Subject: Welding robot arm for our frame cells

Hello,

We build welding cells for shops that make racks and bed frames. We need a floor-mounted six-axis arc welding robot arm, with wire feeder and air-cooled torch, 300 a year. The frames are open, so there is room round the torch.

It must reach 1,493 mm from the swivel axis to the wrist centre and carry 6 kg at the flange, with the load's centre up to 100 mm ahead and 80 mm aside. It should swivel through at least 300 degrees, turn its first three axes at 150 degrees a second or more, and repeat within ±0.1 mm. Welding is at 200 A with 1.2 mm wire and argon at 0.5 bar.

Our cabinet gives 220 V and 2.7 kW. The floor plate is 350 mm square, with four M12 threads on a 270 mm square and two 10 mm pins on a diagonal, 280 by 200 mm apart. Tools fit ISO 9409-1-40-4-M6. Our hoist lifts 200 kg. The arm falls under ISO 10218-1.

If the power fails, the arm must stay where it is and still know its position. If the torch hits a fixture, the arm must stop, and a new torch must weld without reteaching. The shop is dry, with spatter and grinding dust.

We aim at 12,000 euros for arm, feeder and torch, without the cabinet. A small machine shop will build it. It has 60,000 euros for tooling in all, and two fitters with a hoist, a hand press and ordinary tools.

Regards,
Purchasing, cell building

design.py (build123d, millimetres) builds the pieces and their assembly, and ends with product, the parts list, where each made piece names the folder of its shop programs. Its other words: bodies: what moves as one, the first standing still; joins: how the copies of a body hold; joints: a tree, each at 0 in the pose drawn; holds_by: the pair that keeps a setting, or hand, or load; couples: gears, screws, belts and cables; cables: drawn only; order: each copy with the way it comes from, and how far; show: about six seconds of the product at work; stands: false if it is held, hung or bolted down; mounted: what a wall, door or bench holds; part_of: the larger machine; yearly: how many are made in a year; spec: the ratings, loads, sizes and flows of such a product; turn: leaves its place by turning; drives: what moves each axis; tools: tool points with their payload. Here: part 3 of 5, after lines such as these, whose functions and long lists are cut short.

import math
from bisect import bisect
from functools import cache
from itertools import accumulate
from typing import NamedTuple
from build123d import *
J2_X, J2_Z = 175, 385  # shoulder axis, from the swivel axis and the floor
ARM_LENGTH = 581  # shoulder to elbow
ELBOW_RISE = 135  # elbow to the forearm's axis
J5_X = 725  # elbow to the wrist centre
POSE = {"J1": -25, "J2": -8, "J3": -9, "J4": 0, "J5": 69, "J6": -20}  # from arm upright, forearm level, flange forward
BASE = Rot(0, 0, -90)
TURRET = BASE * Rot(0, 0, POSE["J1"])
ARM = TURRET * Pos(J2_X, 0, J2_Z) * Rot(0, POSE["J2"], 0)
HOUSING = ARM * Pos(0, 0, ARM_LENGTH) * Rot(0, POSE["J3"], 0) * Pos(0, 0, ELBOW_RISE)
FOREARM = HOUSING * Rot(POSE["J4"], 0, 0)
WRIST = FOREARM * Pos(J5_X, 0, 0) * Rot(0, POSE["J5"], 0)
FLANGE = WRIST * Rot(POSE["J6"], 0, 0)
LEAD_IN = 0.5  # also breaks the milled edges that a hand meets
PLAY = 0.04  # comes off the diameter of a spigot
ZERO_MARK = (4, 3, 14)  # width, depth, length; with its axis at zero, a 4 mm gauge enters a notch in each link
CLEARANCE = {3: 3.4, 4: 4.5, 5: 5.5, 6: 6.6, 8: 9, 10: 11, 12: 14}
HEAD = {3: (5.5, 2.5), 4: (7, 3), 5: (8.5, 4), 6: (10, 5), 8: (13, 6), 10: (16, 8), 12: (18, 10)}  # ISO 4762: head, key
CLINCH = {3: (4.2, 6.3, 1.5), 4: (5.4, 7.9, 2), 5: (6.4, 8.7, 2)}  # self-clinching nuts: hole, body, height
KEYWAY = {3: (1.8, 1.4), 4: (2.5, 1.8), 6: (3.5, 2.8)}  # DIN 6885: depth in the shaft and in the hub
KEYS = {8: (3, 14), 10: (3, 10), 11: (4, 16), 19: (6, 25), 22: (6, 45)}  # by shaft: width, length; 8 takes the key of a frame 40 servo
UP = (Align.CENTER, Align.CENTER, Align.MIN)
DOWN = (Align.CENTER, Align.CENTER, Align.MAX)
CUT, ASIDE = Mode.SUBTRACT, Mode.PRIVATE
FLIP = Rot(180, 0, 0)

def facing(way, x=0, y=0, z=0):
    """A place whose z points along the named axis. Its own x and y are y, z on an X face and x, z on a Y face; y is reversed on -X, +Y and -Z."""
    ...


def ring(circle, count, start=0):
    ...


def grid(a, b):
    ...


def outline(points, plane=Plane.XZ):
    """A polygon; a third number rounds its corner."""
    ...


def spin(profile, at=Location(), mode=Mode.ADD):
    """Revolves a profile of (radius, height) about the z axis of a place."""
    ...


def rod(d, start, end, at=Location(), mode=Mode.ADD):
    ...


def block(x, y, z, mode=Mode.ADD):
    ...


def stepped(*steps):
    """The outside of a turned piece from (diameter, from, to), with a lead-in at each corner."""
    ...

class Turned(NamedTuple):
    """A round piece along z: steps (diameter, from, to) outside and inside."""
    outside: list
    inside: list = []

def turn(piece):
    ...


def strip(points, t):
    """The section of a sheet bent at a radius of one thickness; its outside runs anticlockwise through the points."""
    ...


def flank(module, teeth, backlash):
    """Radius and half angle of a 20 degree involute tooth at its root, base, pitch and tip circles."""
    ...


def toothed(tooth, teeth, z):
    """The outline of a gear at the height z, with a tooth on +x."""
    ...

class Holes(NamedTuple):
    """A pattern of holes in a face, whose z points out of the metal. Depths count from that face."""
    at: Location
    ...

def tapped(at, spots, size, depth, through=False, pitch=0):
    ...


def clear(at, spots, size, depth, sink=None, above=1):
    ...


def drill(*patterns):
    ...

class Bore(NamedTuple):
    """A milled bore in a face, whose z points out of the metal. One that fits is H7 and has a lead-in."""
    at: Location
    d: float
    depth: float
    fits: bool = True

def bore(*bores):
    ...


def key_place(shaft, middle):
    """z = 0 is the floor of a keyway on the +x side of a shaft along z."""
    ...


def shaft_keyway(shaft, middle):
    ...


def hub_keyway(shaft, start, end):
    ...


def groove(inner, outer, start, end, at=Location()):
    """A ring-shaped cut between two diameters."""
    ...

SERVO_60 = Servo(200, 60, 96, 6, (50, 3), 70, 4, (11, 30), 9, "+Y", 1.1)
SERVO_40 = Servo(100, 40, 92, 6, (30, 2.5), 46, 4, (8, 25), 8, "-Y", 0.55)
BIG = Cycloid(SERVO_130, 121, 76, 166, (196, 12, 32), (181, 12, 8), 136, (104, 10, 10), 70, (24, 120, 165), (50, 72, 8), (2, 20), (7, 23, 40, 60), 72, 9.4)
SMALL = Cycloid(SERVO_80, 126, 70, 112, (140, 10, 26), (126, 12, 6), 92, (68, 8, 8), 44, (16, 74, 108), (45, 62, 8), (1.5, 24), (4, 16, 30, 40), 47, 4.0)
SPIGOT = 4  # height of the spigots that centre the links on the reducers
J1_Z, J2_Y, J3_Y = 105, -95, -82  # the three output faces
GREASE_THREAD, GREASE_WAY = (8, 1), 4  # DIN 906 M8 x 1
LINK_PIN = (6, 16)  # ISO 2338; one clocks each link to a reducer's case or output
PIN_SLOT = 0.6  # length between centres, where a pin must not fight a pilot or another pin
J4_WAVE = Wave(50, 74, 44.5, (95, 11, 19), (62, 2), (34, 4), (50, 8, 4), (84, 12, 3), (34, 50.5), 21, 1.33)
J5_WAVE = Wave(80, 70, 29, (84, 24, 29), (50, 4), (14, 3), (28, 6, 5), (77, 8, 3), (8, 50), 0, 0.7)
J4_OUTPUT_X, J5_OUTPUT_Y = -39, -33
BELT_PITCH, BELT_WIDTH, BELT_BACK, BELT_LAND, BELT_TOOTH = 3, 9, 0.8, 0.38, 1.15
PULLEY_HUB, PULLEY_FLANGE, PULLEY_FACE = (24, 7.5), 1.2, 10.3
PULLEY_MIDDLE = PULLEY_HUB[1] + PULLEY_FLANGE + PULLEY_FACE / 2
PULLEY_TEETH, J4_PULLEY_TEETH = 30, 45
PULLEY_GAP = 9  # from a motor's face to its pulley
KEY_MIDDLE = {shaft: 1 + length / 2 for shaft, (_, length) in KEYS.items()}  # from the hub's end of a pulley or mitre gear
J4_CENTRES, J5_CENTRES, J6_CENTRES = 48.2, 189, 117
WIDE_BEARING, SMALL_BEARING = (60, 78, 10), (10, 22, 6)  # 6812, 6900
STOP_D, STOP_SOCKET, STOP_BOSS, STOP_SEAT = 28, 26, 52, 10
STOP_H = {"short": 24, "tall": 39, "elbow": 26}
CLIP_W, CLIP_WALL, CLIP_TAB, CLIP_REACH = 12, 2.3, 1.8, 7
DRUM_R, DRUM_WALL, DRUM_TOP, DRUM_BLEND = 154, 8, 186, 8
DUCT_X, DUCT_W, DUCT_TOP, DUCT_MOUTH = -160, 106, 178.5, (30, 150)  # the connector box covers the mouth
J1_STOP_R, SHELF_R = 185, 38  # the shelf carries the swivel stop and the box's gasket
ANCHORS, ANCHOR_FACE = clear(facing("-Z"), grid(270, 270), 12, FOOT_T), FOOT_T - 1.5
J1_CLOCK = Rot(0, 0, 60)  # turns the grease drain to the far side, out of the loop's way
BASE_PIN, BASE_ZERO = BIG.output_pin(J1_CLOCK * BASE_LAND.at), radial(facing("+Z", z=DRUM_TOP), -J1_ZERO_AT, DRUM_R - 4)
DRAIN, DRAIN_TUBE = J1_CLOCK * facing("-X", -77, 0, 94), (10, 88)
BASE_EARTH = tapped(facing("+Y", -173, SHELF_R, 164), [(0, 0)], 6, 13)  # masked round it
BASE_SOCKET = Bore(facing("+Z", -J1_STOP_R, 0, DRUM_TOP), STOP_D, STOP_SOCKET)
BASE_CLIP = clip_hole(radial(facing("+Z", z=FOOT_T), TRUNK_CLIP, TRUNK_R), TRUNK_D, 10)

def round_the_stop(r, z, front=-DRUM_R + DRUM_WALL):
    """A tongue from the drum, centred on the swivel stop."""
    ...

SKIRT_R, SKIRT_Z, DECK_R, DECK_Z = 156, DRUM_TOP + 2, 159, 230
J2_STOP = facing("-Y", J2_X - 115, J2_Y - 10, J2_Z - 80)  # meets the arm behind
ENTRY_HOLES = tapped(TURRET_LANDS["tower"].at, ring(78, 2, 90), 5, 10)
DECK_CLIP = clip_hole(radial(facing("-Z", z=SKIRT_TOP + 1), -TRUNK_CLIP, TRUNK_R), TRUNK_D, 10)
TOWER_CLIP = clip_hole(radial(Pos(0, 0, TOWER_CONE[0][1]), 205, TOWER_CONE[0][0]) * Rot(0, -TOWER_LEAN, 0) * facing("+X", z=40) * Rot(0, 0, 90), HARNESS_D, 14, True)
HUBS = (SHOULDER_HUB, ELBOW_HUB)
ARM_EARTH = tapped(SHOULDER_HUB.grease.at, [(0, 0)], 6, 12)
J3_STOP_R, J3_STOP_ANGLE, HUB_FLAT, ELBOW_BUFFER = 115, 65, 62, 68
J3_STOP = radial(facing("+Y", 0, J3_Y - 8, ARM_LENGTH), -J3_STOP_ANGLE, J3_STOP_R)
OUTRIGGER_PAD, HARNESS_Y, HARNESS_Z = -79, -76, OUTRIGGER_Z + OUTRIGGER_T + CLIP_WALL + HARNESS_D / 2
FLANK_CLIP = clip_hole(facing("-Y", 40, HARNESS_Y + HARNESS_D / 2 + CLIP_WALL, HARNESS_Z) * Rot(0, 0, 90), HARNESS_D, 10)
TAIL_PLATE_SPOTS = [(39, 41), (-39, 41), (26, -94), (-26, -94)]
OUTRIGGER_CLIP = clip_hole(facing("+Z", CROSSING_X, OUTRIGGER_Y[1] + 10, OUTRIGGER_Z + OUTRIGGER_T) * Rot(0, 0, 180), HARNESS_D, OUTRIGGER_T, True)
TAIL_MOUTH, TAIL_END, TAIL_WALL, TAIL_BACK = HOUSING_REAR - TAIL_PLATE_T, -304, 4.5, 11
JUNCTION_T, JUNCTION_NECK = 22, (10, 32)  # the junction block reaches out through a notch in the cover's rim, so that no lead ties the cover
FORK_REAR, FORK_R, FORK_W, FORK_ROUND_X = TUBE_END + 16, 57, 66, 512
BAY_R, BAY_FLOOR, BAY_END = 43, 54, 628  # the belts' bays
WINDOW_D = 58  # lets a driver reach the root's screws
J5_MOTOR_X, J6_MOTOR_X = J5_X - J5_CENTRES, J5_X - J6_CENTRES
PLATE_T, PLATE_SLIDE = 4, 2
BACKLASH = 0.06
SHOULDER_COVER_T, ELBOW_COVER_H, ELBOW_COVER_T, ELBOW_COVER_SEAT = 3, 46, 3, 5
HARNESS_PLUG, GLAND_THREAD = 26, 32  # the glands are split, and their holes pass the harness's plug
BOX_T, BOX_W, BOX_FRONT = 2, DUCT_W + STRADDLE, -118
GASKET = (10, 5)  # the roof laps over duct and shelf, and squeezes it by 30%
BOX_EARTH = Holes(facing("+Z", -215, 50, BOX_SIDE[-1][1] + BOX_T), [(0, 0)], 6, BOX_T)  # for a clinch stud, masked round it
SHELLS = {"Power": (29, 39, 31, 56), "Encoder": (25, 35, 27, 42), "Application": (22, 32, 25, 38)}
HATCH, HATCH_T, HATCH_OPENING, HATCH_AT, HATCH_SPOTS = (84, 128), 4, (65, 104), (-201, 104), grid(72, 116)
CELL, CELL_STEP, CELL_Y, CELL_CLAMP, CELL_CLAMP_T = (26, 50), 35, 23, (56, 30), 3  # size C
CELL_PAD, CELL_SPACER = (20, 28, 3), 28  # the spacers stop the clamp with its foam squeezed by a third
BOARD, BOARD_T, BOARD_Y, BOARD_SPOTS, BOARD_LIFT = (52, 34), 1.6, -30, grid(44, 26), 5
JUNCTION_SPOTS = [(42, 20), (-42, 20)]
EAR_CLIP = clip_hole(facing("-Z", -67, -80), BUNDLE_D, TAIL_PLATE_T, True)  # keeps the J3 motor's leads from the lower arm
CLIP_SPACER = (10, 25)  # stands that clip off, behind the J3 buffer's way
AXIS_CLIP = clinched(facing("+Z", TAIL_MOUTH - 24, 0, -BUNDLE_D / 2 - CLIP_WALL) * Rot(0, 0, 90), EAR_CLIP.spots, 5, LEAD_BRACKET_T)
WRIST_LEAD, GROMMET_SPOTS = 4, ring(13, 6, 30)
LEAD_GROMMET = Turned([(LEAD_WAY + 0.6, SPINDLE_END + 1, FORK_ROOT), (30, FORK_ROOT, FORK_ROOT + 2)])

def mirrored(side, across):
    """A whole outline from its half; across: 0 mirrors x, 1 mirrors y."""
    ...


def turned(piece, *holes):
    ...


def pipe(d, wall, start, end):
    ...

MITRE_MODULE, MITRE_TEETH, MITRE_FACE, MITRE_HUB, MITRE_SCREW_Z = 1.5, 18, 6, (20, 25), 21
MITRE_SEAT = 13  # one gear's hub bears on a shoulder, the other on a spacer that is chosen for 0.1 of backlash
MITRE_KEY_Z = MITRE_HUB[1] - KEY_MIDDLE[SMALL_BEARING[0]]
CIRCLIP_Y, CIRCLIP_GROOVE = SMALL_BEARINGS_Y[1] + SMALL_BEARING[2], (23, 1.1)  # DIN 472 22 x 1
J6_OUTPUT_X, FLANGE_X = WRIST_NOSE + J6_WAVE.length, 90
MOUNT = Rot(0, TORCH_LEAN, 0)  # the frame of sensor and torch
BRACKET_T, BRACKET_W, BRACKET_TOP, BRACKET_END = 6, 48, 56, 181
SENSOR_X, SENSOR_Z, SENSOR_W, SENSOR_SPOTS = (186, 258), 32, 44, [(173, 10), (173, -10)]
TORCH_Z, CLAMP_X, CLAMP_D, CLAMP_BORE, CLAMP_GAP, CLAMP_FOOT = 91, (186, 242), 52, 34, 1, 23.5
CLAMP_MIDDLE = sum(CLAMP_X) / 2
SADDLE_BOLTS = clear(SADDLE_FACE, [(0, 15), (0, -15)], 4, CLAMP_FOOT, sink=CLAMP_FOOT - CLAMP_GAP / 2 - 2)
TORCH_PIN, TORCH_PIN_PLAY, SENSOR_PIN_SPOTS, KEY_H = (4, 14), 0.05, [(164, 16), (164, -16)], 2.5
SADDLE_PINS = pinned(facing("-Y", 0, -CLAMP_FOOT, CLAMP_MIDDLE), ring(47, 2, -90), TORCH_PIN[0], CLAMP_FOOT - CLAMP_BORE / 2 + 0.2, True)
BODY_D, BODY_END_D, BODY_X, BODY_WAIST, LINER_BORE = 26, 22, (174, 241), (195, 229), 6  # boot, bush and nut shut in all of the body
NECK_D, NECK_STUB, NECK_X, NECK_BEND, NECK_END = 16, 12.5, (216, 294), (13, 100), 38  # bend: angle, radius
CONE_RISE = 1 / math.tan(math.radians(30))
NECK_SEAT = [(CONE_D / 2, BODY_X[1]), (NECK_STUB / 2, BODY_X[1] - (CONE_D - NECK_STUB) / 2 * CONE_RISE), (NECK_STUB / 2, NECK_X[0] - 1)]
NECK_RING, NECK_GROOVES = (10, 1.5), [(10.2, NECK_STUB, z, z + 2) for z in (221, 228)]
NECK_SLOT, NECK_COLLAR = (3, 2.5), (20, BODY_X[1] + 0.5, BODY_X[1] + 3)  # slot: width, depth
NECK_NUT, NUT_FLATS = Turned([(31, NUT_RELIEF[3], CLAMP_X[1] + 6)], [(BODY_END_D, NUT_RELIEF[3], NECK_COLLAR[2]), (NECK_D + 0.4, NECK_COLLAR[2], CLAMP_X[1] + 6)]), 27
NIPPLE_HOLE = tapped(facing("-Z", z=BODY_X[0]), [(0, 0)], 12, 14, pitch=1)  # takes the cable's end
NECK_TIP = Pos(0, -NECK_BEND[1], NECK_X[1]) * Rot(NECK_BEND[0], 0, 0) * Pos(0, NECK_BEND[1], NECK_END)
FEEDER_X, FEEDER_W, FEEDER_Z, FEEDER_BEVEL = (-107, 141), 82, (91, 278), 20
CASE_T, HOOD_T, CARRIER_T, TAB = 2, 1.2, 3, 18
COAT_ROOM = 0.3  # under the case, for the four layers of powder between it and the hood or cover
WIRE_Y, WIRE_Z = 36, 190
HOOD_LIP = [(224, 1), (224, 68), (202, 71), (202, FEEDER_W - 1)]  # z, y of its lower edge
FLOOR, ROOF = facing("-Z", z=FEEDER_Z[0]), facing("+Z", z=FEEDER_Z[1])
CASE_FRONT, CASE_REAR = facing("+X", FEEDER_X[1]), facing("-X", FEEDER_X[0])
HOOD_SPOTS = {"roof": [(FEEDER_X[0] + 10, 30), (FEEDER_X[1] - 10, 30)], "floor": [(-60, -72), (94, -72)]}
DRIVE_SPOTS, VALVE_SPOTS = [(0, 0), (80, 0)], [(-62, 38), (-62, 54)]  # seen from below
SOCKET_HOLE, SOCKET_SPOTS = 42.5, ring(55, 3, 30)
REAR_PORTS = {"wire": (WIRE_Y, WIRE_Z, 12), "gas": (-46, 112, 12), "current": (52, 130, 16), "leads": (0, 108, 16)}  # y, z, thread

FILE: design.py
def make_feeder_cover():
    """It wraps the near half of the case; turned round, it wraps the far half."""
    (rear, front), low, top = FEEDER_X, FEEDER_Z[0] - COAT_ROOM - HOOD_T, FEEDER_Z[1] + HOOD_T
    side = [(FEEDER_W - 18, low), (FEEDER_W, low), (FEEDER_W, top - FEEDER_BEVEL), (FEEDER_W - FEEDER_BEVEL, top), (0.5, top)]
    with BuildPart() as cover:
        extrude(outline(strip(side, HOOD_T), Plane.YZ.offset(rear)), amount=front - rear, dir=(1, 0, 0))
        drill(*HOOD_HOLES)
    return cover.part


HOOD_HOLES = [clear(ROOF * Pos(0, 0, HOOD_T), HOOD_SPOTS["roof"], 4, HOOD_T), clear(FLOOR * Pos(0, 0, COAT_ROOM + HOOD_T), HOOD_SPOTS["floor"], 4, HOOD_T)]


def make_feeder_hood():
    """The cover with a lip over the torch socket. Its holes are open slots: it draws off when four thumb screws are slackened."""
    front, top, root = FEEDER_X[1], FEEDER_Z[1] + HOOD_T, FEEDER_W - FEEDER_BEVEL - 2
    lip, bend = front + 2 * HOOD_T + 0.3, top - 2 * HOOD_T
    with BuildPart() as hood:
        add(make_feeder_cover())
        extrude(outline(strip([(lip, bend - 1), (lip, top), (front - 1, top)], HOOD_T), Plane.XZ.offset(-0.5)), amount=root - 0.5, dir=(0, 1, 0))
        edge = [(0.5, bend), (0.5, HOOD_LIP[0][0]), *[(y, z) for z, y in HOOD_LIP[1:]], (FEEDER_W - 1, bend - FEEDER_BEVEL + 1), (root, bend)]
        extrude(outline(edge, Plane.YZ.offset(lip - HOOD_T)), amount=HOOD_T, dir=(1, 0, 0))
        for x, y, z in (at.position for holes in HOOD_HOLES for at in holes.places()):
            block((x - CLEARANCE[4] / 2, x + CLEARANCE[4] / 2), (0, y), (z - 2 * HOOD_T, z + 2 * HOOD_T), CUT)
    return hood.part


# ---------------------------------------------------------------- bought units: motors and reducers
def motor_shell(servo, share, start, end):
    """A length of the motor's body; its corners are cut away for the screws."""
    side, corner = share * servo.frame / 2, share * (servo.circle / 2 - HEAD[servo.screw][0] / 2 - 1) * math.sqrt(2)
    half = [(side, corner - side, side / 6), (corner - side, side, side / 6)]
    return Solid.extrude(outline(mirrored(mirrored(half, 0), 1), Plane.XY.offset(start)).face(), (0, 0, end - start))


def motor_plug(servo, lead):
    """An angled, keyed plug on its socket."""
    at, d = servo.socket(lead), servo.plug
    rod(0.8 * d, servo.frame / 5, at.position.X, facing("+X", 0, at.position.Y, at.position.Z))
    spin(stepped((d, -d / 2, 0.7 * d), (0.8 * d, 0.7 * d, 1.2 * d)) + [(0, 1.2 * d), (0, -d / 2)], at)


def motor_stator(servo):
    (pilot, high), end, collar = servo.pilot, servo.stations[0], servo.shaft[0] + 6
    shield = servo.flange + servo.frame / 10
    with BuildPart() as stator:
        with BuildSketch():
            Rectangle(servo.frame, servo.frame)
            Circle(servo.circle / 2 + 1.2 * servo.screw, mode=Mode.INTERSECT)
        extrude(amount=-servo.flange)
        rod(pilot - PLAY, 0, high)
        add([motor_shell(servo, share, a, b) for share, a, b in ((0.98, -servo.flange, -shield), (0.95, -shield, end + shield), (0.98, end + shield, end))])
        if servo.frame > 100:  # cooling ribs
            with Locations((0, 0, end / 2)):
                with PolarLocations(0.475 * servo.frame, 8):
                    with GridLocations(0, 13, 1, 3):
                        Box(5, 6, -end - 2 * shield - 10, mode=CUT)
        motor_plug(servo, "power")
        rod(0.55 * servo.frame, end, -shield, mode=CUT)
        rod(collar + 0.1, -shield, high, mode=CUT)
        drill(servo.holes)
    return stator.part


def motor_brake(servo):
    start, end = servo.stations[:2]
    with BuildPart() as brake:
        add(motor_shell(servo, 0.8 if servo.frame > 100 else 0.9, start, end))
        motor_plug(servo, "brake")
        rod(servo.shaft[0] + 0.1, start, end, mode=CUT)
    return brake.part


def motor_encoder(servo):
    (start, end), r = servo.stations[1:], 0.33 * servo.frame
    with BuildPart() as encoder:
        if servo.frame > 100:
            spin([(0, start), (r + 1, start), (r, end, r / 8), (0, end)])
        else:
            add(motor_shell(servo, 0.96, start, end))
        motor_plug(servo, "encoder")
        rod(1.5 * r, start, end + 3, mode=CUT)
    return encoder.part


def shaft_end_hole(servo):
    return tapped(facing("+Z", z=servo.shaft[1]), [(0, 0)], 6, 16)


def motor_rotor(servo, drive=None):
    """With a keyway, and for a pinion a tapped end."""
    (d, length), (stator, brake, _) = servo.shaft, servo.stations
    with BuildPart() as rotor:
        turn(Turned([(0.4 * servo.frame, brake - 5, brake - 3), (d, brake - 3, stator + 2), (0.55 * servo.frame - 1, stator + 2, -servo.flange - servo.frame / 10 - 2),
                     (d + 6, -servo.flange - servo.frame / 10 - 2, drive.pinion[0] if drive else 0), (d, drive.pinion[0] if drive else 0, length)]))
        if drive:
            shaft_keyway(*drive.key)
            drill(shaft_end_hole(servo))
        else:
            shaft_keyway(d, PULLEY_GAP + KEY_MIDDLE[d])
    return rotor.part


@cache
def make_key(shaft):
    """DIN 6885 A."""
    width, length = KEYS[shaft]
    with BuildPart() as key:
        with BuildSketch():
            SlotOverall(length, width, rotation=90)
        extrude(amount=width)
    return key.part


def spline_hub(drive):
    return drive.spline[0] * (drive.spline[1] + 2) + 12


def reducer_case(drive):
    """The pin ring, with the outer races of the main bearings."""
    inner, hub, end = drive.output / 2 + 0.5, spline_hub(drive) / 2 + 0.5, drive.length
    outside = stepped((drive.body, 3, drive.flange[1]), drive.flange, (drive.body - PLAY, drive.flange[2], end))
    with BuildPart() as case:
        spin(outside + [(drive.adapter[1] / 2, end), (drive.adapter[1] / 2, end - 8), (hub, end - 8), (hub, end - 20), (inner, end - 20), (inner, 3)])
        drill(drive.case_holes, drive.motor_holes)
        with BuildSketch(drive.case_holes.at):  # the link pin stands in a radial slot: it clocks the case, and the pilot centres it
            with Locations((drive.case_bolts[0] / 2, 0)):
                SlotCenterToCenter(PIN_SLOT, LINK_PIN[0] + 0.1)
        extrude(amount=-drive.case_holes.depth, mode=CUT)
        rod(GREASE_WAY, end - 23, end, Pos(0, drive.inlet), CUT)
        rod(GREASE_WAY - 1, inner - 4, drive.inlet, facing("+Y", z=end - 20.5), CUT)
    return case.part


def reducer_output(drive):
    """The output flange with the two cycloid discs."""
    r, hub, end = drive.output / 2, spline_hub(drive) / 2 + 0.5, drive.length - 21
    with BuildPart() as output:
        spin([(0, SPIGOT + 1), (drive.pilot / 2, SPIGOT + 1), (drive.pilot / 2, LEAD_IN), (drive.pilot / 2 + LEAD_IN, 0), (r, 0), (r, end), (hub, end), (hub, 20), (0, 20)])
        for z in (26, (26 + end) / 2):
            spin([(hub + 6, z), (r, z), (r, z + 1), (hub + 6, z + 1)], mode=CUT)
        drill(drive.output_holes, Holes(facing("-Z"), drive.grease_spots, 5, 20), drive.output_pin(facing("-Z"))._replace(d=LINK_PIN[0] + 0.1, depth=10, through=True))
    return output.part


def reducer_input(drive):
    """The eccentric shaft, splined inside for the pinion."""
    with BuildPart() as shaft:
        rod(spline_hub(drive), 22, drive.length - 9)
        (root, half), *flanks = flank(*drive.spline, -BACKLASH)
        extrude(toothed([(root + 0.4 * drive.spline[0], half), *((r + 0.1, a) for r, a in flanks)], drive.spline[1], 22), amount=drive.length, dir=(0, 0, 1), mode=CUT)
    return shaft.part


def wave_case(wave):
    """The circular spline, with the outer race of the crossed roller bearing."""
    with BuildPart() as case:
        rod(wave.body - PLAY, wave.output[1], wave.length)
        rod(wave.rim[0] - PLAY, *wave.rim[1:])
        rod(wave.output[0] + 0.6, 0, wave.length - 4, mode=CUT)
        rod(wave.shaft[0] + 0.1, 0, wave.shaft[1], mode=CUT)
        drill(wave.case_holes)
    return case.part


def wave_output(wave):
    """The output flange with the flexspline's cup."""
    with BuildPart() as output:
        turn(Turned([(wave.output[0] - PLAY, 0, wave.length - 5)]))
        rod(wave.output[0] - 2, 11, wave.length, mode=CUT)
        bore(Bore(facing("-Z"), *wave.recess))
        if wave.bore:
            rod(wave.bore, 0, wave.length, mode=CUT)
        drill(wave.output_holes)
    return output.part


J4_PULLEY_HOLES = tapped(facing("+Z", z=J4_WAVE.shaft[1]), ring(27.5, 6), 3, 8, True)


def wave_generator(wave, hub=0, shoulder=False):
    """hub: where the hub of its pulley or gear begins."""
    with BuildPart() as generator:
        turn(Turned([(wave.output[0] - 2.4, wave.length - 14, wave.length - 6), (wave.shaft[0], wave.length - 6, wave.shaft[1])], [(wave.bore, wave.length - 14, wave.shaft[1])] if wave.bore else []))
        if wave.bore:
            drill(J4_PULLEY_HOLES)
        else:
            shaft_keyway(wave.shaft[0], hub + KEY_MIDDLE[wave.shaft[0]])
        if shoulder:
            rod(MITRE_SEAT, wave.rim[2] + 1, hub)
    return generator.part


# ---------------------------------------------------------------- bought: belts, pulleys, gears, bearings, seals
def pitch_radius(teeth):
    return teeth * BELT_PITCH / (2 * math.pi)


def pulley_rim(teeth):
    """The toothed face and its flanges, centred on z = 0."""
    r = pitch_radius(teeth) - BELT_LAND
    with BuildSketch() as face:
        Circle(r)
        with PolarLocations(r, teeth):
            Circle(BELT_TOOTH + 0.05, mode=CUT)
    extrude(face.sketch, amount=PULLEY_FACE / 2, both=True)
    for way in (1, -1):
        rod(round(2 * r + 4), way * PULLEY_FACE / 2, way * (PULLEY_FACE / 2 + PULLEY_FLANGE))


SET_SCREW = (4, 5)
PULLEY_SCREW_Z = PULLEY_HUB[1] / 2 - PULLEY_MIDDLE


def hub_screws(hub, shaft, z):
    """The tapped holes in a pulley's or mitre gear's hub: over the key, and a quarter turn on."""
    return [tapped(Rot(0, 0, angle) * facing("+X", hub / 2, 0, z), [(0, 0)], SET_SCREW[0], (hub - shaft) / 2 + 0.6, True) for angle in (0, 90)]


@cache
def make_pulley(shaft):
    with BuildPart() as pulley:
        pulley_rim(PULLEY_TEETH)
        rod(PULLEY_HUB[0], -PULLEY_MIDDLE, 0)
        bore(Bore(facing("-Z", z=-PULLEY_MIDDLE), shaft + 0.02, 2 * PULLEY_MIDDLE))
        hub_keyway(shaft, -PULLEY_MIDDLE, PULLEY_MIDDLE)
        drill(*hub_screws(PULLEY_HUB[0], shaft, PULLEY_SCREW_Z))
    return pulley.part


J4_BELT_X = TAIL_MOUTH - PLATE_T + PULLEY_GAP + PULLEY_MIDDLE
J4_PULLEY_Z = J4_OUTPUT_X - J4_BELT_X  # in its reducer's frame
J4_PULLEY_BOLTS = clear(facing("+Z", z=PULLEY_FACE / 2 + PULLEY_FLANGE), J4_PULLEY_HOLES.spots, 3, PULLEY_FACE)


def make_hollow_pulley():
    with BuildPart() as pulley:
        pulley_rim(J4_PULLEY_TEETH)
        rod(J4_WAVE.bore, -PULLEY_FACE, PULLEY_FACE, mode=CUT)
        rod(J4_WAVE.shaft[0] + PLAY, -PULLEY_FACE, J4_WAVE.shaft[1] - J4_PULLEY_Z, mode=CUT)
        drill(J4_PULLEY_BOLTS)
    return pulley.part


def belt_teeth(driven, centres):
    a, b = pitch_radius(PULLEY_TEETH), pitch_radius(driven)
    lean = math.asin((b - a) / centres)
    return round((2 * centres * math.cos(lean) + a * (math.pi - 2 * lean) + b * (math.pi + 2 * lean)) / BELT_PITCH)


def make_belt(driven, centres):
    """Round the motor's pulley at the origin and the driven one on +x."""
    def loop(beyond):
        a, b = pitch_radius(PULLEY_TEETH) + beyond, pitch_radius(driven) + beyond
        x, y = (a - b) / centres, math.sqrt(1 - ((b - a) / centres) ** 2)
        p = [(-a, 0), (a * x, a * y), (centres + b * x, b * y), (centres + b, 0), (centres + b * x, -b * y), (a * x, -a * y)]
        return Wire([Edge.make_tangent_arc(p[0], (0, 1), p[1]), Edge.make_line(*p[1:3]), Edge.make_three_point_arc(*p[2:5]), Edge.make_line(*p[4:]), Edge.make_tangent_arc(p[5], (-y, -x), p[0])])
    count, line = belt_teeth(driven, centres), loop(0)
    with BuildPart() as belt:
        with BuildSketch() as face:
            add(Face(loop(-BELT_LAND)))
            with Locations([line @ (k / count) + (line % (k / count)).cross(Vector(0, 0, BELT_LAND)) for k in range(count)]):
                Circle(BELT_TOOTH, mode=CUT)
        extrude(Face(loop(BELT_BACK), [face.sketch.face().outer_wire()]), amount=BELT_WIDTH / 2, both=True, dir=(0, 0, 1))
    return belt.part

@cache
def make_mitre_gear():
    """Its cones' apex is the origin."""
    r, lean = MITRE_MODULE * MITRE_TEETH / 2, math.sqrt(0.5)
    back = [(rho * lean, 2 * r - rho * lean, a / lean) for rho, a in flank(MITRE_MODULE, MITRE_TEETH / lean, 0.12)]
    (root, root_z, _), (tip, tip_z, _), toe = back[0], back[-1], 1 - MITRE_FACE * lean / r
    with BuildPart() as gear:
        loft([toothed([(x * z / high, a) for x, high, a in back], MITRE_TEETH, z) for z in (tip_z * toe - 1, root_z + 1)], ruled=True)
        spin([(0, root_z * toe), (root * toe, root_z * toe), ((tip + 1) * toe, (tip_z - 1) * toe), (tip + 1, tip_z - 1), (root - 1, root_z + 1), (0, root_z + 1)], mode=Mode.INTERSECT)
        rod(MITRE_HUB[0], root_z, MITRE_HUB[1])
        rod(SMALL_BEARING[0] + 0.02, 0, MITRE_HUB[1], mode=CUT)
        hub_keyway(SMALL_BEARING[0], 0, MITRE_HUB[1])
        drill(*hub_screws(MITRE_HUB[0], SMALL_BEARING[0], MITRE_SCREW_Z))
    return gear.part


@cache
def bearing_rings(sizes, ball=0):
    """The inner ring, and the outer ring with its balls and seals. ball: the balls are drawn, as a ring in the inner ring's groove."""
    d, outside, wide = sizes
    land, rings = d + 0.32 * (outside - d), []
    for piece, play, mode in ((Turned([(land, 0, wide)], [(d, 0, wide)]), PLAY, CUT), (Turned([(outside, 0, wide)], [(land + 0.5, 0, wide)]), 0, Mode.ADD)):
        with BuildPart() as race:
            turn(piece)
            if ball:
                with Locations((0, 0, wide / 2)):
                    Torus((d + outside) / 4, ball / 2 + play, mode=mode)
        rings.append(race.part)
    return rings


@cache
def make_shaft_seal(sizes):
    """Type A; its open side faces +z."""
    r, h, w = sizes[0] / 2, (sizes[1] - sizes[0]) / 2, sizes[2]
    shell = [(0.93, 0), (1, 0.1), (1, 0.9), (0.93, 1), (0.76, 1), (0.72, 0.28)]
    lip = [(0.3, 0.28), (0.25, 0.42), (0.4, 0.66), (0.3, 0.95), (0.23, 0.95), (-0.02, 0.72), (0.22, 0)]
    with BuildPart() as seal:
        spin([(r + a * h, b * w) for a, b in shell] + [(r + a * w, b * w) for a, b in lip])
    return seal.part


def make_o_ring(inside, cord):
    with BuildPart() as o_ring:
        Torus((inside + cord) / 2, cord / 2)
    return o_ring.part


def make_circlip():
    with BuildPart() as clip:
        add(pipe(CIRCLIP_GROOVE[0], 2.4, 0, 1))
        block((0, 20), (-2.5, 2.5), (0, 1), CUT)
    return clip.part


# ---------------------------------------------------------------- bought: screws and fittings
def hexagon(across, start, end, mode=Mode.ADD):
    extrude(Pos(0, 0, start) * Face(Wire.make_polygon(ring(across / math.cos(math.pi / 6), 6))), amount=end - start, dir=(0, 0, 1), mode=mode)


@cache
def make_screw(standard, size, length):
    (head, key), r = HEAD[size], size / 2
    top = size if standard == "ISO4762" else 0.55 * size
    crown = [(head / 2, 0), (head / 2, 0.9 * top), (head / 2 - 0.1 * top, top)] if standard == "ISO4762" else [(0.95 * size, 0), (0.95 * size, 0.1 * size), (0.75 * size, 0.4 * size), (0.45 * size, top)]
    with BuildPart() as screw:
        spin([(0, -length), (r, -length), (r, 0), *crown, (0, top)])
        hexagon(key if standard == "ISO4762" else key - 0.5, 0.4 * top, top, CUT)
    return screw.part


@cache
def make_set_screw(size, length, key):
    with BuildPart() as screw:
        rod(size, -length, 0)
        hexagon(key, -length / 2, 0, CUT)
    return screw.part


POST_LENGTH, POST_STUD = 180, 10  # the tail cover's standoffs
POST_HOLE = tapped(facing("+Z", z=POST_LENGTH), [(0, 0)], 6, 16)


def make_tail_post():
    with BuildPart() as post:
        hexagon(10, 0, POST_LENGTH)
        rod(POST_HOLE.d, -POST_STUD, 0)
        drill(POST_HOLE)
    return post.part


@cache
def make_dowel(d, length):
    with BuildPart() as pin:
        spin([(0, 0), (0.4 * d, 0), (d / 2, 0.1 * d), (d / 2, length - 0.1 * d), (0.4 * d, length), (0, length)])
    return pin.part


SLEEVES = {"J1": ("short", 54), "J2": ("tall", 54), "J3": ("elbow", ELBOW_BUFFER)}  # post, diameter
SLEEVE_BORE, BUMPER, BUMPER_STUD = STOP_D - 0.6, (40, 20), 20
TERMINAL_T, TERMINAL_END, TERMINAL_BARREL = 0.8, 15, 4
SLOT_WASHER, ANCHOR_WASHER = (9, 2.35, 0, 0.8), (24, 5.5, 0, 2.5)  # ISO 7089 M4 and M12
TOOTHED_WASHER = (11, 2.3, 0, 0.7)  # DIN 6798 A 6.4
ANCHOR_GRIP = ANCHOR_FACE + ANCHOR_WASHER[3]
TIE, TIE_HEAD = (3.6, 1.2), (6.4, 6.2, 4.1)
EYE_SHANK, THUMB_SCREW, EARTH_STUD = 13, (16, 3.5, 8), 12


def make_stop_sleeve(joint):
    kind, d = SLEEVES[joint]
    return pipe(d, (d - SLEEVE_BORE) / 2, 0, STOP_H[kind])


def make_bumper():
    with BuildPart() as bumper:
        spin([(0, -BUMPER_STUD), (4, -BUMPER_STUD), (4, 0), (BUMPER[0] / 2, 0), (BUMPER[0] / 2, BUMPER[1], 2), (0, BUMPER[1])])
    return bumper.part


@cache
def make_p_clip(d):
    """Band and lining are drawn as one."""
    r, hole = d / 2 + CLIP_WALL, d / 2 + CLIP_REACH
    with BuildPart() as clip:
        rod(2 * r, -CLIP_W / 2, CLIP_W / 2, facing("+Y", z=r))
        block((0, hole), (-CLIP_W / 2, CLIP_W / 2), (0, CLIP_TAB))
        rod(CLIP_W - 0.4, 0, CLIP_TAB, Pos(hole, 0))
        rod(d, -CLIP_W, CLIP_W, facing("+Y", z=r), CUT)
        rod(5.3, 0, CLIP_TAB, Pos(hole, 0), CUT)
    return clip.part


@cache
def make_cable_tie(d):
    with BuildPart() as tie:
        add(pipe(d + 2 * TIE[1], TIE[1], -TIE[0] / 2, TIE[0] / 2))
        with Locations(facing("+X", d / 2 + 0.5)):
            Box(*TIE_HEAD, align=UP)
    return tie.part


def make_bracket_tie():
    with BuildPart() as tie:
        with BuildSketch():
            with Locations((SENSOR_LEAD / 2, 0)):
                RectangleRounded(BRACKET_W + SENSOR_LEAD + 2 * TIE[1], BRACKET_T + 2 * TIE[1], TIE[1])
                Rectangle(BRACKET_W + SENSOR_LEAD, BRACKET_T, mode=CUT)
        extrude(amount=TIE[0] / 2, both=True)
        with Locations(facing("-Y", y=-BRACKET_T / 2 - 0.5)):
            Box(*TIE_HEAD, align=UP)
    return tie.part


def make_box_gasket():
    wide, thick = GASKET
    with BuildPart() as gasket:
        block((DUCT_X, DUCT_X + wide), (-DUCT_W, DUCT_W), (DUCT_TOP, DUCT_TOP + thick))
        extrude(round_the_stop(SHELF_R, DUCT_TOP, DUCT_X), amount=thick)
        extrude(round_the_stop(SHELF_R - wide, DUCT_TOP), amount=thick, mode=CUT)
    return gasket.part


FELT = (301, 6)  # diameter, width


def make_felt_ring():
    """It fills the gap under the turret's skirt, and leaves the J1 zero mark free."""
    with BuildPart() as felt:
        add(pipe(*FELT, DRUM_TOP, SKIRT_Z))
        with Locations(BASE_ZERO * Pos(-2.5, 0)):
            Box(10, ZERO_MARK[0] + 2, 10, align=(Align.MIN, Align.CENTER, Align.CENTER), mode=CUT)
    return felt.part


DRAIN_MOUTH = tapped(facing("+Z", z=DRAIN_TUBE[1]), [(0, 0)], GREASE_THREAD[0], 9, True, GREASE_THREAD[1])


def make_drain_tube():
    d, length = DRAIN_TUBE
    with BuildPart() as tube:
        rod(GREASE_THREAD[0], -9, 2)
        rod(d, 2, length)
        hexagon(13, length - 10, length)
        rod(GREASE_WAY, -9, length, mode=CUT)
        drill(DRAIN_MOUTH)
    return tube.part


def make_thumb_screw():
    """DIN 653 M4."""
    d, high, length = THUMB_SCREW
    with BuildPart() as screw:
        rod(4, -length, 0)
        rod(d, 0, high)
        with PolarLocations(d / 2, 20):
            Cylinder(0.5, high, align=UP, mode=CUT)
    return screw.part


def make_earth_stud():
    with BuildPart() as stud:
        rod(BOX_EARTH.d, 0, EARTH_STUD)
    return stud.part


def make_flange_nut():
    """DIN 6923 M6."""
    with BuildPart() as nut:
        spin([(0, 0), (7.1, 0), (7.1, 1.1), (5, 2), (0, 2)])
        hexagon(10, 0, 6)
        rod(BOX_EARTH.d, 0, 6, mode=CUT)
    return nut.part


@cache
def make_clinch_nut(size):
    hole, across, high = CLINCH[size]
    with BuildPart() as nut:
        spin([(size / 2, -0.9), (hole / 2, -0.9), (hole / 2, 0), (across / 2, 0), (across / 2, high), (size / 2, high)])
    return nut.part


@cache
def make_ring_terminal():
    """M6; the wire leaves along +x."""
    barrel = facing("+X", z=TERMINAL_BARREL / 2)
    with BuildPart() as terminal:
        rod(12, 0, TERMINAL_T)
        block((0, TERMINAL_END - 4.2), (-1.7, 1.7), (0, TERMINAL_T))
        rod(TERMINAL_BARREL, TERMINAL_END - 4.8, TERMINAL_END, barrel)
        rod(TERMINAL_BARREL - 2 * TERMINAL_T, TERMINAL_END - 4.8, TERMINAL_END, barrel, CUT)
        rod(6.4, 0, TERMINAL_T, mode=CUT)
    return terminal.part


def make_eye_bolt():
    """To the sizes of DIN 580 M8."""
    with BuildPart() as eye:
        spin([(0, -EYE_SHANK), (4, -EYE_SHANK), (4, 0), (10, 0), (10, 3), (6, 6), (0, 6)])
        with Locations(facing("-Y", z=18.5)):
            Torus(14, 4)
    return eye.part


FITTING_THREAD, FITTING_PITCH = 9, 1.5


@cache
def make_fitting(thread, way):
    """A gland or bulkhead coupling; its thread points to -z."""
    with BuildPart() as fitting:
        spin([(way / 2, -FITTING_THREAD), (thread / 2, -FITTING_THREAD), (thread / 2, 1.2 * thread, 0.1 * thread), (way / 2, 1.2 * thread)])
        for start, end in ((0, 0.28), (0.5, 0.95)):
            hexagon(1.2 * thread, start * thread, end * thread)
        rod(way, 0, thread, mode=CUT)
    return fitting.part


@cache
def make_locknut(thread):
    with BuildPart() as nut:
        hexagon(1.28 * thread, -5, 0)
        rod(thread, -5, 0, mode=CUT)
    return nut.part


def make_lead_grommet():
    """Its slits, through which the leads are laid in, are left out."""
    _, start, _ = LEAD_GROMMET.outside[0]
    return turned(LEAD_GROMMET, Holes(facing("-Z", z=start), GROMMET_SPOTS, WRIST_LEAD, LEAD_GROMMET.outside[-1][2] - start))


def make_window_plug():
    with BuildPart() as plug:
        spin([(0, 2), (WINDOW_D / 2 + 0.2, 2), (WINDOW_D / 2 + 0.2, -7), (WINDOW_D / 2 - 2, -7), (WINDOW_D / 2 - 2, 0), (0, 0)])
    return plug.part


# ---------------------------------------------------------------- bought: electrics, feeder and torch parts
CONNECTOR_FLANGE, CONNECTOR_BACK = 3, 16
DISTRIBUTOR, DISTRIBUTOR_FLANGE = (46, 66, 72), 4
# The junction block, in the elbow housing's frame: an arch inside the tail for J4 to J6, and a head outside for the harness, J3 and the feeder
JUNCTION_BOLTS = clear(facing("-X", TAIL_MOUTH - JUNCTION_T), [(y, -z) for y, z in JUNCTION_SPOTS], 4, JUNCTION_T)
JUNCTION_HEAD = (TAIL_MOUTH - 50, TAIL_MOUTH), (HARNESS_Y - 13, HARNESS_Y + 13), (HARNESS_Z - 23, HARNESS_Z + 23)
INNER_SOCKETS = [facing("-X", TAIL_MOUTH - JUNCTION_T, 6.5 * k, 44.5 if k % 2 else 33) for k in range(-4, 5)]
J3_SOCKETS = [facing("-Z", TAIL_MOUTH - 9 - 16 * k, HARNESS_Y, JUNCTION_HEAD[2][0]) for k in range(3)]
FEEDER_SOCKETS = [facing("-X", JUNCTION_HEAD[0][0], HARNESS_Y, HARNESS_Z + 15 * k) for k in (1, 0, -1)]
HARNESS_SOCKET, PLUG_LENGTH, HARNESS_PLUG_LENGTH = facing("+X", TAIL_MOUTH, HARNESS_Y, HARNESS_Z), 18, 54
# Guide tubes bring the wire to within 6 mm of the rolls' nips
NIPS, GUIDE, GUIDE_GAP = (15, 65), (5, 2), 6
SOCKET_FLANGE, SOCKET_THREAD, SOCKET_BACK, PLUG_END = (64, 5), (42, 22), 34, 196
DRIVE_HOLES, VALVE_HOLES = tapped(FLOOR * Pos(0, 0, -CASE_T), DRIVE_SPOTS, 5, 10, True), tapped(FLOOR * Pos(0, 0, -CASE_T), VALVE_SPOTS, 4, 8, True)
SENSOR_TOP, SENSOR_PLUG = TORCH_Z - CLAMP_FOOT, (228, 34, 42)
# The sensor's axis runs with the torch. Springs hold its front plate on a seat; it tilts any way about a ball, and its top leg carries the clamp
SENSOR_PLATE, SENSOR_GAPS, SENSOR_BALL, SENSOR_STEM, SENSOR_TILT = 9, (3, 5), 18, 9, 8  # gaps: in front, on top
SENSOR_PIVOT = facing("+X", sum(SENSOR_X) / 2, 0, 43)
SENSOR_HEADS = [facing("+X", SENSOR_X[1], y, (SENSOR_Z + SENSOR_TOP) / 2 + z) for y, z in grid(32, 23)]
SENSOR_HOLES = [tapped(facing("+Z", z=BRACKET_TOP - BRACKET_T), SENSOR_SPOTS, 5, 10, True), tapped(facing("+Z", CLAMP_MIDDLE, 0, SENSOR_TOP), [(x, y) for y, x in SADDLE_BOLTS.spots], 4, SENSOR_PLATE, True)]
COLLAR, NOZZLE_SEAT, NOZZLE_PITCH, HOLDER_END, NOZZLE_END = (22, -10, 6), (16, 6, 20), 1, 36, 66  # from the neck's end
HOLDER_THREAD = tapped(facing("+Z", z=NOZZLE_SEAT[2]), [(0, 0)], 10, 10, True, 1)
HOLDER_START = NOZZLE_SEAT[2] - HOLDER_THREAD.depth + 1
TIP_THREAD = tapped(facing("+Z", z=HOLDER_END), [(0, 0)], 6, 9, True)
GAS_HOLES = Holes(facing("+X", 6, 0, 23), [(0, 0)], 2.5, 12)
SENSOR_LEAD, BRACKET_TIE = 4, facing("+X", 146, 0, BRACKET_TOP - BRACKET_T / 2)  # a tie holds the lead to the bracket's near edge
TORCH_CABLE, BOOT_RIBS, BOOT_BEND = 19, 9, (50, 90)  # angle, radius
BOOT_TURN = Rot(0, 0, 75)  # leads the cable past the wrist
BOOT_WAY = [BOOT_TURN * Pos(0, -BOOT_BEND[1], BODY_X[0]) * Rot(-share * BOOT_BEND[0], 0, 0) * Pos(0, BOOT_BEND[1], 0) for share in (1, 0.6, 0.16)]  # from its mouth to the nipple
NIPPLE_X = (BODY_X[0] - 12, BODY_X[0] + 12)
TIP_START, TIP_END = HOLDER_END - 8, NOZZLE_END - 2


def make_connector(name):
    """A keyed round receptacle with a square flange and a screwed cap."""
    hole, flange, spacing, length = SHELLS[name]
    with BuildPart() as connector:
        with BuildSketch():
            RectangleRounded(flange, flange, 4)
        extrude(amount=CONNECTOR_FLANGE)
        turn(Turned([(hole - 0.5, -CONNECTOR_BACK, 0), (hole + 1, 0, length - 18), (hole + 7, length - 18, length)]))
        rod(hole - 3, length - 4, length, mode=CUT)
        drill(clear(facing("+Z", z=CONNECTOR_FLANGE), grid(spacing, spacing), 3, CONNECTOR_FLANGE))
    return connector.part


def make_cell():
    with BuildPart() as cell:
        turn(Turned([(CELL[0], -CELL[1] / 2, CELL[1] / 2)]))
    return cell.part


def make_cell_pad():
    with BuildPart() as pad:
        Box(*CELL_PAD, align=DOWN)
    return pad.part


def make_distributor():
    with BuildPart() as box:
        Box(*DISTRIBUTOR, align=UP)
        fillet(box.edges().group_by(Axis.Z)[-1] + box.edges().filter_by(Axis.Z), 9)
        with BuildSketch():
            RectangleRounded(DISTRIBUTOR[0], 92, 10)
        extrude(amount=DISTRIBUTOR_FLANGE)
        drill(clear(facing("+Z", z=DISTRIBUTOR_FLANGE), ENTRY_HOLES.spots, 5, DISTRIBUTOR_FLANGE))
    return box.part


def make_junction_block():
    """With its sixteen plugs in their sockets."""
    (low, high), head = JUNCTION_NECK, JUNCTION_HEAD[1][1]
    arch = [(35, low), (49, low), (49, 30, 6), (32, 51, 6), (-32, 51, 6), (-47, high), (head, high), (head, low), (-35, low), (-35, 27), (35, 27)]
    with BuildPart() as junction:
        block(*JUNCTION_HEAD)
        fillet(junction.edges().filter_by(Axis.X), 3)
        extrude(outline(arch, Plane.YZ.offset(TAIL_MOUTH)), amount=JUNCTION_T, dir=(-1, 0, 0))
        for d, length, sockets in ((9, PLUG_LENGTH, INNER_SOCKETS), (12, PLUG_LENGTH, J3_SOCKETS + FEEDER_SOCKETS), (HARNESS_PLUG - 1, HARNESS_PLUG_LENGTH, [HARNESS_SOCKET])):
            for at in sockets:
                spin([(0, 0), (d / 2, 0), (d / 2, 0.7 * length), (0.38 * d, length), (0, length)], at)
        for y, z in TAIL_PLATE_SPOTS[:2]:
            rod(11, 0, 6, facing("-X", TAIL_MOUTH, y, z), CUT)
        drill(JUNCTION_BOLTS)
    return junction.part


def make_wire_drive():
    """Four rolls on an upright plate, with a guide between them and a bracket for the guide tube at each end; the gear motor lies behind."""
    floor, (first, last), wire = FEEDER_Z[0] + CASE_T, NIPS, facing("+X", 0, WIRE_Y, WIRE_Z)
    with BuildPart() as drive:
        block((-20, 100), (-10, WIRE_Y - 10), (floor, floor + 12))
        block((-20, 100), (WIRE_Y - 22, WIRE_Y - 10), (floor, WIRE_Z + 50))
        for x, z in grid(last - first, 31.2):
            rod(30, -10, 8, facing("+Y", (first + last) / 2 + x, WIRE_Y, WIRE_Z + z))
        for x in (first - 27, (first + last) / 2, last + 27):
            block((x - 6, x + 6), (WIRE_Y - 10, WIRE_Y + 6), (WIRE_Z - 6, WIRE_Z + 6))
        for start, end in ((-20, first - 20), (last + 20, 100)):
            rod(GUIDE[0] + 0.5, start, end, wire, CUT)
        add(wire * guide_tube(first + GUIDE_GAP, last - GUIDE_GAP))
        rod(GUIDE[1], first + 16, last - 16, wire, CUT)
        block((10, 70), (-50, WIRE_Y - 22), (WIRE_Z - 65, WIRE_Z))
        rod(58, -70, 10, facing("+X", 0, -20, WIRE_Z - 33))
        drill(DRIVE_HOLES)
    return drive.part


def guide_tube(start, end):
    """Its ends are tapered to reach between the rolls."""
    r, way = GUIDE[0] / 2, GUIDE[1] / 2
    with BuildPart() as tube:
        spin([(way, start), (way + 0.5, start), (r, start + 4), (r, end - 4), (way + 0.5, end), (way, end)])
    return tube.part


def make_gas_valve():
    floor, (x, _), (y, z, _) = FEEDER_Z[0] + CASE_T, VALVE_SPOTS[0], REAR_PORTS["gas"]
    with BuildPart() as valve:
        block((x - 12, x + 12), (y - 13, y + 13), (floor, z + 7))
        rod(22, z + 7, z + 19, Pos(x, y))
        rod(7, -18, 18, facing("+X", x, y, z))
        drill(VALVE_HOLES)
    return valve.part


def make_torch_socket():
    with BuildPart() as socket:
        turn(Turned([(SOCKET_THREAD[0], -SOCKET_BACK, 0), (SOCKET_FLANGE[0], 0, SOCKET_FLANGE[1]), (SOCKET_THREAD[0], SOCKET_FLANGE[1], SOCKET_THREAD[1])], [(GUIDE[0], -SOCKET_BACK, SOCKET_THREAD[1])]))
        drill(clear(facing("+Z", z=SOCKET_FLANGE[1]), SOCKET_SPOTS, 4, SOCKET_FLANGE[1]))
    return socket.part


def make_torch_plug():
    """The cable's machine end: union nut, handle and kink guard."""
    r, deep = SOCKET_THREAD[0] / 2, SOCKET_THREAD[1]
    with BuildPart() as plug:
        spin([(r, 8), (26, 8), (26, 50, 3), (23, 52), (23, 64), (19, 68), (17.5, 166), (20.5, 170), (20.5, 184, 5), (12, PLUG_END), (2.5, PLUG_END), (2.5, deep), (r, deep)])
        with Locations([(x, y, 29) for x, y in ring(56, 12)]):
            Cylinder(3.5, 30, mode=CUT)
    return plug.part


def sensor_block(front, top):
    block((SENSOR_X[0], front), (-SENSOR_W / 2, SENSOR_W / 2), (SENSOR_Z, top))
    chamfer(edges().filter_by(Axis.X), 2)


def make_shock_sensor():
    front, top = SENSOR_X[1] - SENSOR_PLATE - SENSOR_GAPS[0], SENSOR_TOP - SENSOR_PLATE - SENSOR_GAPS[1]
    tilt, reach = math.radians(SENSOR_TILT), front - SENSOR_PIVOT.position.X
    throat = SENSOR_STEM / 2 / math.cos(tilt) + PLAY
    with BuildPart() as sensor:
        sensor_block(front, top)
        block((SENSOR_PIN_SPOTS[0][0] - 6, SENSOR_X[0]), (-20, 20), (BRACKET_TOP - BRACKET_T - 10, BRACKET_TOP - BRACKET_T))
        x, y, z = SENSOR_PLUG
        block((x - 10, x + 10), (0, y), (z - 7, z + 7))
        with Locations(SENSOR_PIVOT):
            Sphere(SENSOR_BALL / 2 + 0.05, mode=CUT)
        spin([(0, 0), (throat, 0), (throat + reach * math.tan(tilt), reach), (0, reach)], SENSOR_PIVOT, CUT)  # stops the stem
        drill(SENSOR_HOLES[0], Holes(SENSOR_HOLES[0].at, SENSOR_PIN_SPOTS[:1], TORCH_PIN[0] + TORCH_PIN_PLAY, 10))
        with BuildSketch(SENSOR_HOLES[0].at):  # the second pin stands in a slot
            with Locations(SENSOR_PIN_SPOTS[1]):
                SlotCenterToCenter(PIN_SLOT, TORCH_PIN[0] + TORCH_PIN_PLAY, rotation=90)
        extrude(amount=-10, mode=CUT)
    return sensor.part


def make_shock_sensor_plate():
    with BuildPart() as plate:
        sensor_block(SENSOR_X[1], SENSOR_TOP)
        block((SENSOR_X[0], SENSOR_X[1] - SENSOR_PLATE), (-SENSOR_W, SENSOR_W), (SENSOR_Z, SENSOR_TOP - SENSOR_PLATE), CUT)
        with Locations(SENSOR_PIVOT):
            Sphere(SENSOR_BALL / 2)
        rod(SENSOR_STEM, 0, SENSOR_X[1] - SENSOR_PIVOT.position.X, SENSOR_PIVOT)
        add([at * make_screw("ISO4762", 3, 8) for at in SENSOR_HEADS])
        drill(SENSOR_HOLES[1], Holes(SENSOR_HOLES[1].at, [(x, y) for y, x in SADDLE_PINS.spots], TORCH_PIN[0] + TORCH_PIN_PLAY, SENSOR_PLATE))
    return plate.part


def make_torch_neck():
    """Only the stub is live outside: conductor, insulation and jacket are drawn as one."""
    stub, lug, cone, collar = (NECK_STUB - PLAY) / 2, (NECK_SLOT[0] - PLAY) / 2, NECK_SEAT[1][1], NECK_COLLAR[1]
    with BuildPart() as neck:
        with BuildLine(Plane.YZ) as path:
            Line((0, NECK_COLLAR[2]), (0, NECK_X[1]))
            bend = JernArc((0, NECK_X[1]), (0, 1), NECK_BEND[1], NECK_BEND[0])
            PolarLine(bend @ 1, NECK_END + COLLAR[1], direction=bend % 1)
        with BuildSketch(Plane.XY.offset(NECK_COLLAR[2])):
            Circle(NECK_D / 2)
            Circle(LINER_BORE / 2, mode=CUT)
        sweep(path=path.line)
        add(turned(Turned([(NECK_STUB - PLAY, NECK_X[0], collar), NECK_COLLAR], [(LINER_BORE, NECK_X[0], NECK_COLLAR[2])])))
        spin([(stub, cone - PLAY / 2 * CONE_RISE), (NECK_STUB / 2 + (collar - cone) / CONE_RISE, collar), (stub, collar)])
        block((-lug, lug), (stub - 1, NECK_COLLAR[0] / 2 - 1), (collar - NECK_SLOT[1], collar))
        for sizes in NECK_GROOVES:
            groove(*sizes)
        add(NECK_TIP * turned(Turned([COLLAR, NOZZLE_SEAT], [(LINER_BORE, COLLAR[1], NOZZLE_SEAT[2])]), HOLDER_THREAD))
    return neck.part


def make_neck_nut():
    """It is captive on the neck. Its brass core and insulating shell are drawn as one."""
    d, _, end = NECK_NUT.outside[0]
    with BuildPart() as nut:
        turn(NECK_NUT)
        for way in (1, -1):
            block((way * NUT_FLATS / 2, way * d), (-d, d), (CLAMP_X[1], end), CUT)
    return nut.part


def make_tip_holder():
    start, shoulder = HOLDER_START, NOZZLE_SEAT[2]
    with BuildPart() as holder:
        turn(Turned([(HOLDER_THREAD.d, start, shoulder), (12, shoulder, HOLDER_END)], [(LINER_BORE, start, shoulder + 5), (5, shoulder + 5, HOLDER_END)]))
        for way in (1, -1):
            block((-6, 6), (way * 5, way * 7), (HOLDER_END - 8, HOLDER_END), CUT)
        drill(TIP_THREAD, GAS_HOLES)
    return holder.part


def make_torch_boot():
    hinge, step = Axis((0, -BOOT_BEND[1], BODY_X[0]), (-1, 0, 0)), BOOT_BEND[0] / BOOT_RIBS
    slice_of = lambda d, start, angle: Solid.revolve(Face(Wire.make_circle(d / 2, Plane.XY.offset(BODY_X[0]))).rotate(hinge, start), angle, hinge)
    with BuildPart() as boot:
        add([slice_of(26, 0, BOOT_BEND[0]), *(slice_of(32 - k / 2, (k + 0.3) * step, 0.55 * step) for k in range(BOOT_RIBS))])
        add(slice_of(TORCH_CABLE + 1, 0, BOOT_BEND[0]), mode=CUT)
        add(pipe(36, 7.35, BODY_X[0], CLAMP_X[0]))
    return boot.part


def make_cable_nipple():
    """It is crimped to the torch cable's copper and screwed into the torch body; liner and gas pass through it."""
    with BuildPart() as nipple:
        rod(17, NIPPLE_X[0], BODY_X[0] - 4)
        hexagon(16, BODY_X[0] - 4, BODY_X[0])
        rod(NIPPLE_HOLE.d, BODY_X[0], NIPPLE_X[1])
        rod(LINER_BORE, *NIPPLE_X, mode=CUT)
    return nipple.part


def make_gas_nozzle():
    d, start, end = NOZZLE_SEAT
    with BuildPart() as nozzle:
        spin([(d / 2, start), (10, start), (10, 26), (11, 27), (11, 31), (9.5, 32), (9.5, 44), (7.5, NOZZLE_END), (6, NOZZLE_END), (d / 2, 44)])
    return nozzle.part


def make_contact_tip():
    with BuildPart() as tip:
        spin([(0.7, TIP_START + 2), (2, TIP_START), (3, TIP_START), (3, HOLDER_END), (4, HOLDER_END), (4, TIP_END - 8), (2, TIP_END), (0.7, TIP_END)])
    return tip.part


# ---------------------------------------------------------------- where the drives sit
REARWARD = Rot(0, 0, 180)  # turns the main motors' plugs to the rear
J1_CASE, J1_OUTPUT = TURRET * Pos(0, 0, J1_Z) * REARWARD, BASE * J1_CLOCK * Pos(0, 0, J1_Z)
J2_CASE, J2_OUTPUT = TURRET * facing("+Y", J2_X, J2_Y, J2_Z) * REARWARD, ARM * facing("+Y", y=J2_Y)
J3_CASE, J3_OUTPUT = HOUSING * facing("+Y", 0, J3_Y, -ELBOW_RISE) * REARWARD, ARM * facing("+Y", 0, J3_Y, ARM_LENGTH)
MAIN = {"J1": (BIG, J1_CASE), "J2": (BIG, J2_CASE), "J3": (SMALL, J3_CASE)}
J1_MOTOR, J2_MOTOR, J3_MOTOR = (case * drive.motor for drive, case in MAIN.values())

J4_CASE, J4_OUTPUT = (link * facing("-X", J4_OUTPUT_X) for link in (HOUSING, FOREARM))
J5_CASE, J5_OUTPUT = FOREARM * facing("-Y", J5_X, J5_OUTPUT_Y), WRIST * facing("-Y", y=J5_OUTPUT_Y)
J6_CASE, J6_OUTPUT = (link * facing("-X", J6_OUTPUT_X) for link in (WRIST, FLANGE))
J4_PLATE = HOUSING * facing("+X", TAIL_MOUTH - PLATE_T, 0, -J4_CENTRES) * Rot(0, 0, 90)
J5_PLATE, J6_PLATE = FOREARM * facing("-Y", J5_MOTOR_X, -BAY_FLOOR), FOREARM * facing("+Y", J6_MOTOR_X, BAY_FLOOR)
J4_MOTOR, J5_MOTOR, J6_MOTOR = J4_PLATE, J5_PLATE * Rot(0, 0, 90), J6_PLATE * Rot(0, 0, -90)
J4_BELT, J5_BELT, J6_BELT = (plate * Pos(0, 0, PULLEY_GAP + PULLEY_MIDDLE) for plate in (J4_PLATE, J5_PLATE, J6_PLATE))
J4_INPUT, J5_PULLEY, J6_PULLEY = J4_CASE * Rot(0, 0, -90), J5_BELT * Pos(J5_CENTRES, 0), J6_BELT * Pos(J6_CENTRES, 0)
CROSS_AXIS, TRUNNION_AXIS = FOREARM * facing("+Y", J5_X), WRIST * facing("+Y")
J6_GEAR = WRIST * facing("+X") * Rot(0, 0, POSE["J5"] + 180 / MITRE_TEETH)
J6_INPUT = J6_GEAR * facing("-Z", z=J6_OUTPUT_X)
NOSE_AXIS, SHAFT_AXIS, TOOL = HOUSING * facing("+X"), FOREARM * facing("+X"), FLANGE * facing("+X")
TORCH = FLANGE * MOUNT * facing("+X", z=TORCH_Z)

TAIL_PLATE = HOUSING * facing("+X", TAIL_MOUTH)
DISTRIBUTOR_AT = TURRET * ENTRY_HOLES.at
BOX_SIDES = BASE * facing("-Y", y=BOX_W + BOX_T), BASE * facing("-Y", y=-BOX_W)
HATCH_INSIDE = BASE * facing("+Y", HATCH_AT[0], -BOX_W - BOX_T, HATCH_AT[1])
CELLS = [HATCH_INSIDE * facing("-Y", way * CELL_STEP / 2, CELL_Y, CELL[0] / 2) for way in (1, -1)]
BOARD_AT = HATCH_INSIDE * Pos(0, BOARD_Y, BOARD_LIFT)
SIDE_COVERS = FOREARM * Pos(0, FORK_W), FOREARM * Pos(FORK_ROUND_X + J5_X, -FORK_W) * REARWARD
FAR_COVER = HOUSING * Pos(sum(FEEDER_X), 0) * REARWARD
SOCKET_AT = HOUSING * CASE_FRONT * Pos(WIRE_Y, WIRE_Z)
PORTS = {name: HOUSING * CASE_REAR * Pos(y, -z) for name, (y, z, _) in REAR_PORTS.items()}
ARM_GLANDS = [(ARM * hub.face("outer") * Pos(0, 0, high), t) for hub, high, t in zip(HUBS, (SHOULDER_COVER_T, ELBOW_COVER_H), (SHOULDER_COVER_T, ELBOW_COVER_T))]
STOPS = {"J1": BASE * BASE_SOCKET.at, "J2": TURRET * J2_STOP, "J3": ARM * J3_STOP}
EARTHS = BASE * BASE_EARTH.at * Rot(0, 0, 180), ARM * ARM_EARTH.at * Rot(0, 0, 90)
TERMINALS = [*(at * Pos(0, 0, TOOTHED_WASHER[3]) for at in EARTHS), BASE * BOX_EARTH.at * Rot(0, 0, 180)]
CLIPS = {"base": (BASE, BASE_CLIP), "deck": (TURRET, DECK_CLIP), "tower": (TURRET, TOWER_CLIP), "outrigger": (HOUSING, OUTRIGGER_CLIP), "flank": (HOUSING, FLANK_CLIP),
         "ear": (TAIL_PLATE * Pos(0, 0, -CLIP_SPACER[1]), EAR_CLIP), "axis": (HOUSING, AXIS_CLIP)}
CLIP_AT = {name: frame * hole.at for name, (frame, hole) in CLIPS.items()}
WIRE_AXIS = HOUSING * facing("+X", 0, WIRE_Y, WIRE_Z)

class Keyed(NamedTuple):
    """A pulley or mitre gear on its shaft. The key carries the torque; one set screw bears on it, and one on the shaft takes up the play."""
    at: Location
    shaft: int
    key_z: float
    screw_z: float

    @property
    def screws(self):
        width = KEYS[self.shaft][0]
        return [self.at * Rot(0, 0, angle) * facing("+X", self.shaft / 2 + proud + SET_SCREW[1], 0, self.screw_z) for angle, proud in ((0, width - KEYWAY[width][0]), (90, 0))]


KEYED = {**{name: Keyed(at, unit.shaft[0], KEY_MIDDLE[unit.shaft[0]] - PULLEY_MIDDLE, PULLEY_SCREW_Z) for name, at, unit in (
    ("Pulley bore 11-1", J4_BELT, SERVO_60), ("Pulley bore 11-2", J5_BELT, SERVO_60), ("Pulley bore 8-1", J5_PULLEY, J5_WAVE), ("Pulley bore 8-2", J6_BELT, SERVO_40), ("Pulley bore 8-3", J6_PULLEY, SERVO_40))},
    **{name: Keyed(at, SMALL_BEARING[0], MITRE_KEY_Z, MITRE_SCREW_Z) for name, at in (("Mitre gear-1", CROSS_AXIS), ("Mitre gear-2", J6_GEAR))}}


def hub_keys(shaft):
    return [hub.at * key_place(shaft, hub.key_z) * make_key(shaft) for hub in KEYED.values() if hub.shaft == shaft]


class Screws(NamedTuple):
    body: str
    size: int
    length: int
    places: list
    standard: str = "ISO4762"


def seats(frame, *patterns, lift=0):
    return [frame * at for holes in patterns for at in holes.places(lift)]


def pinion_end(joint, lift=0):
    drive, case = MAIN[joint]
    return case * drive.motor * Pos(0, 0, drive.pinion[3] + lift)


def nuts(frame, *patterns):
    """Behind the sheet."""
    return [at * FLIP for holes in patterns for at in seats(frame, holes, lift=-holes.depth)]


def clip_screws(*names):
    return [at for name in names for at in seats(*CLIPS[name], lift=CLIP_TAB)]


def stop_screw(joint, link, length):
    return Screws(link, 8, length, [STOPS[joint] * Pos(0, 0, STOP_H[SLEEVES[joint][0]] - STOP_SEAT)])
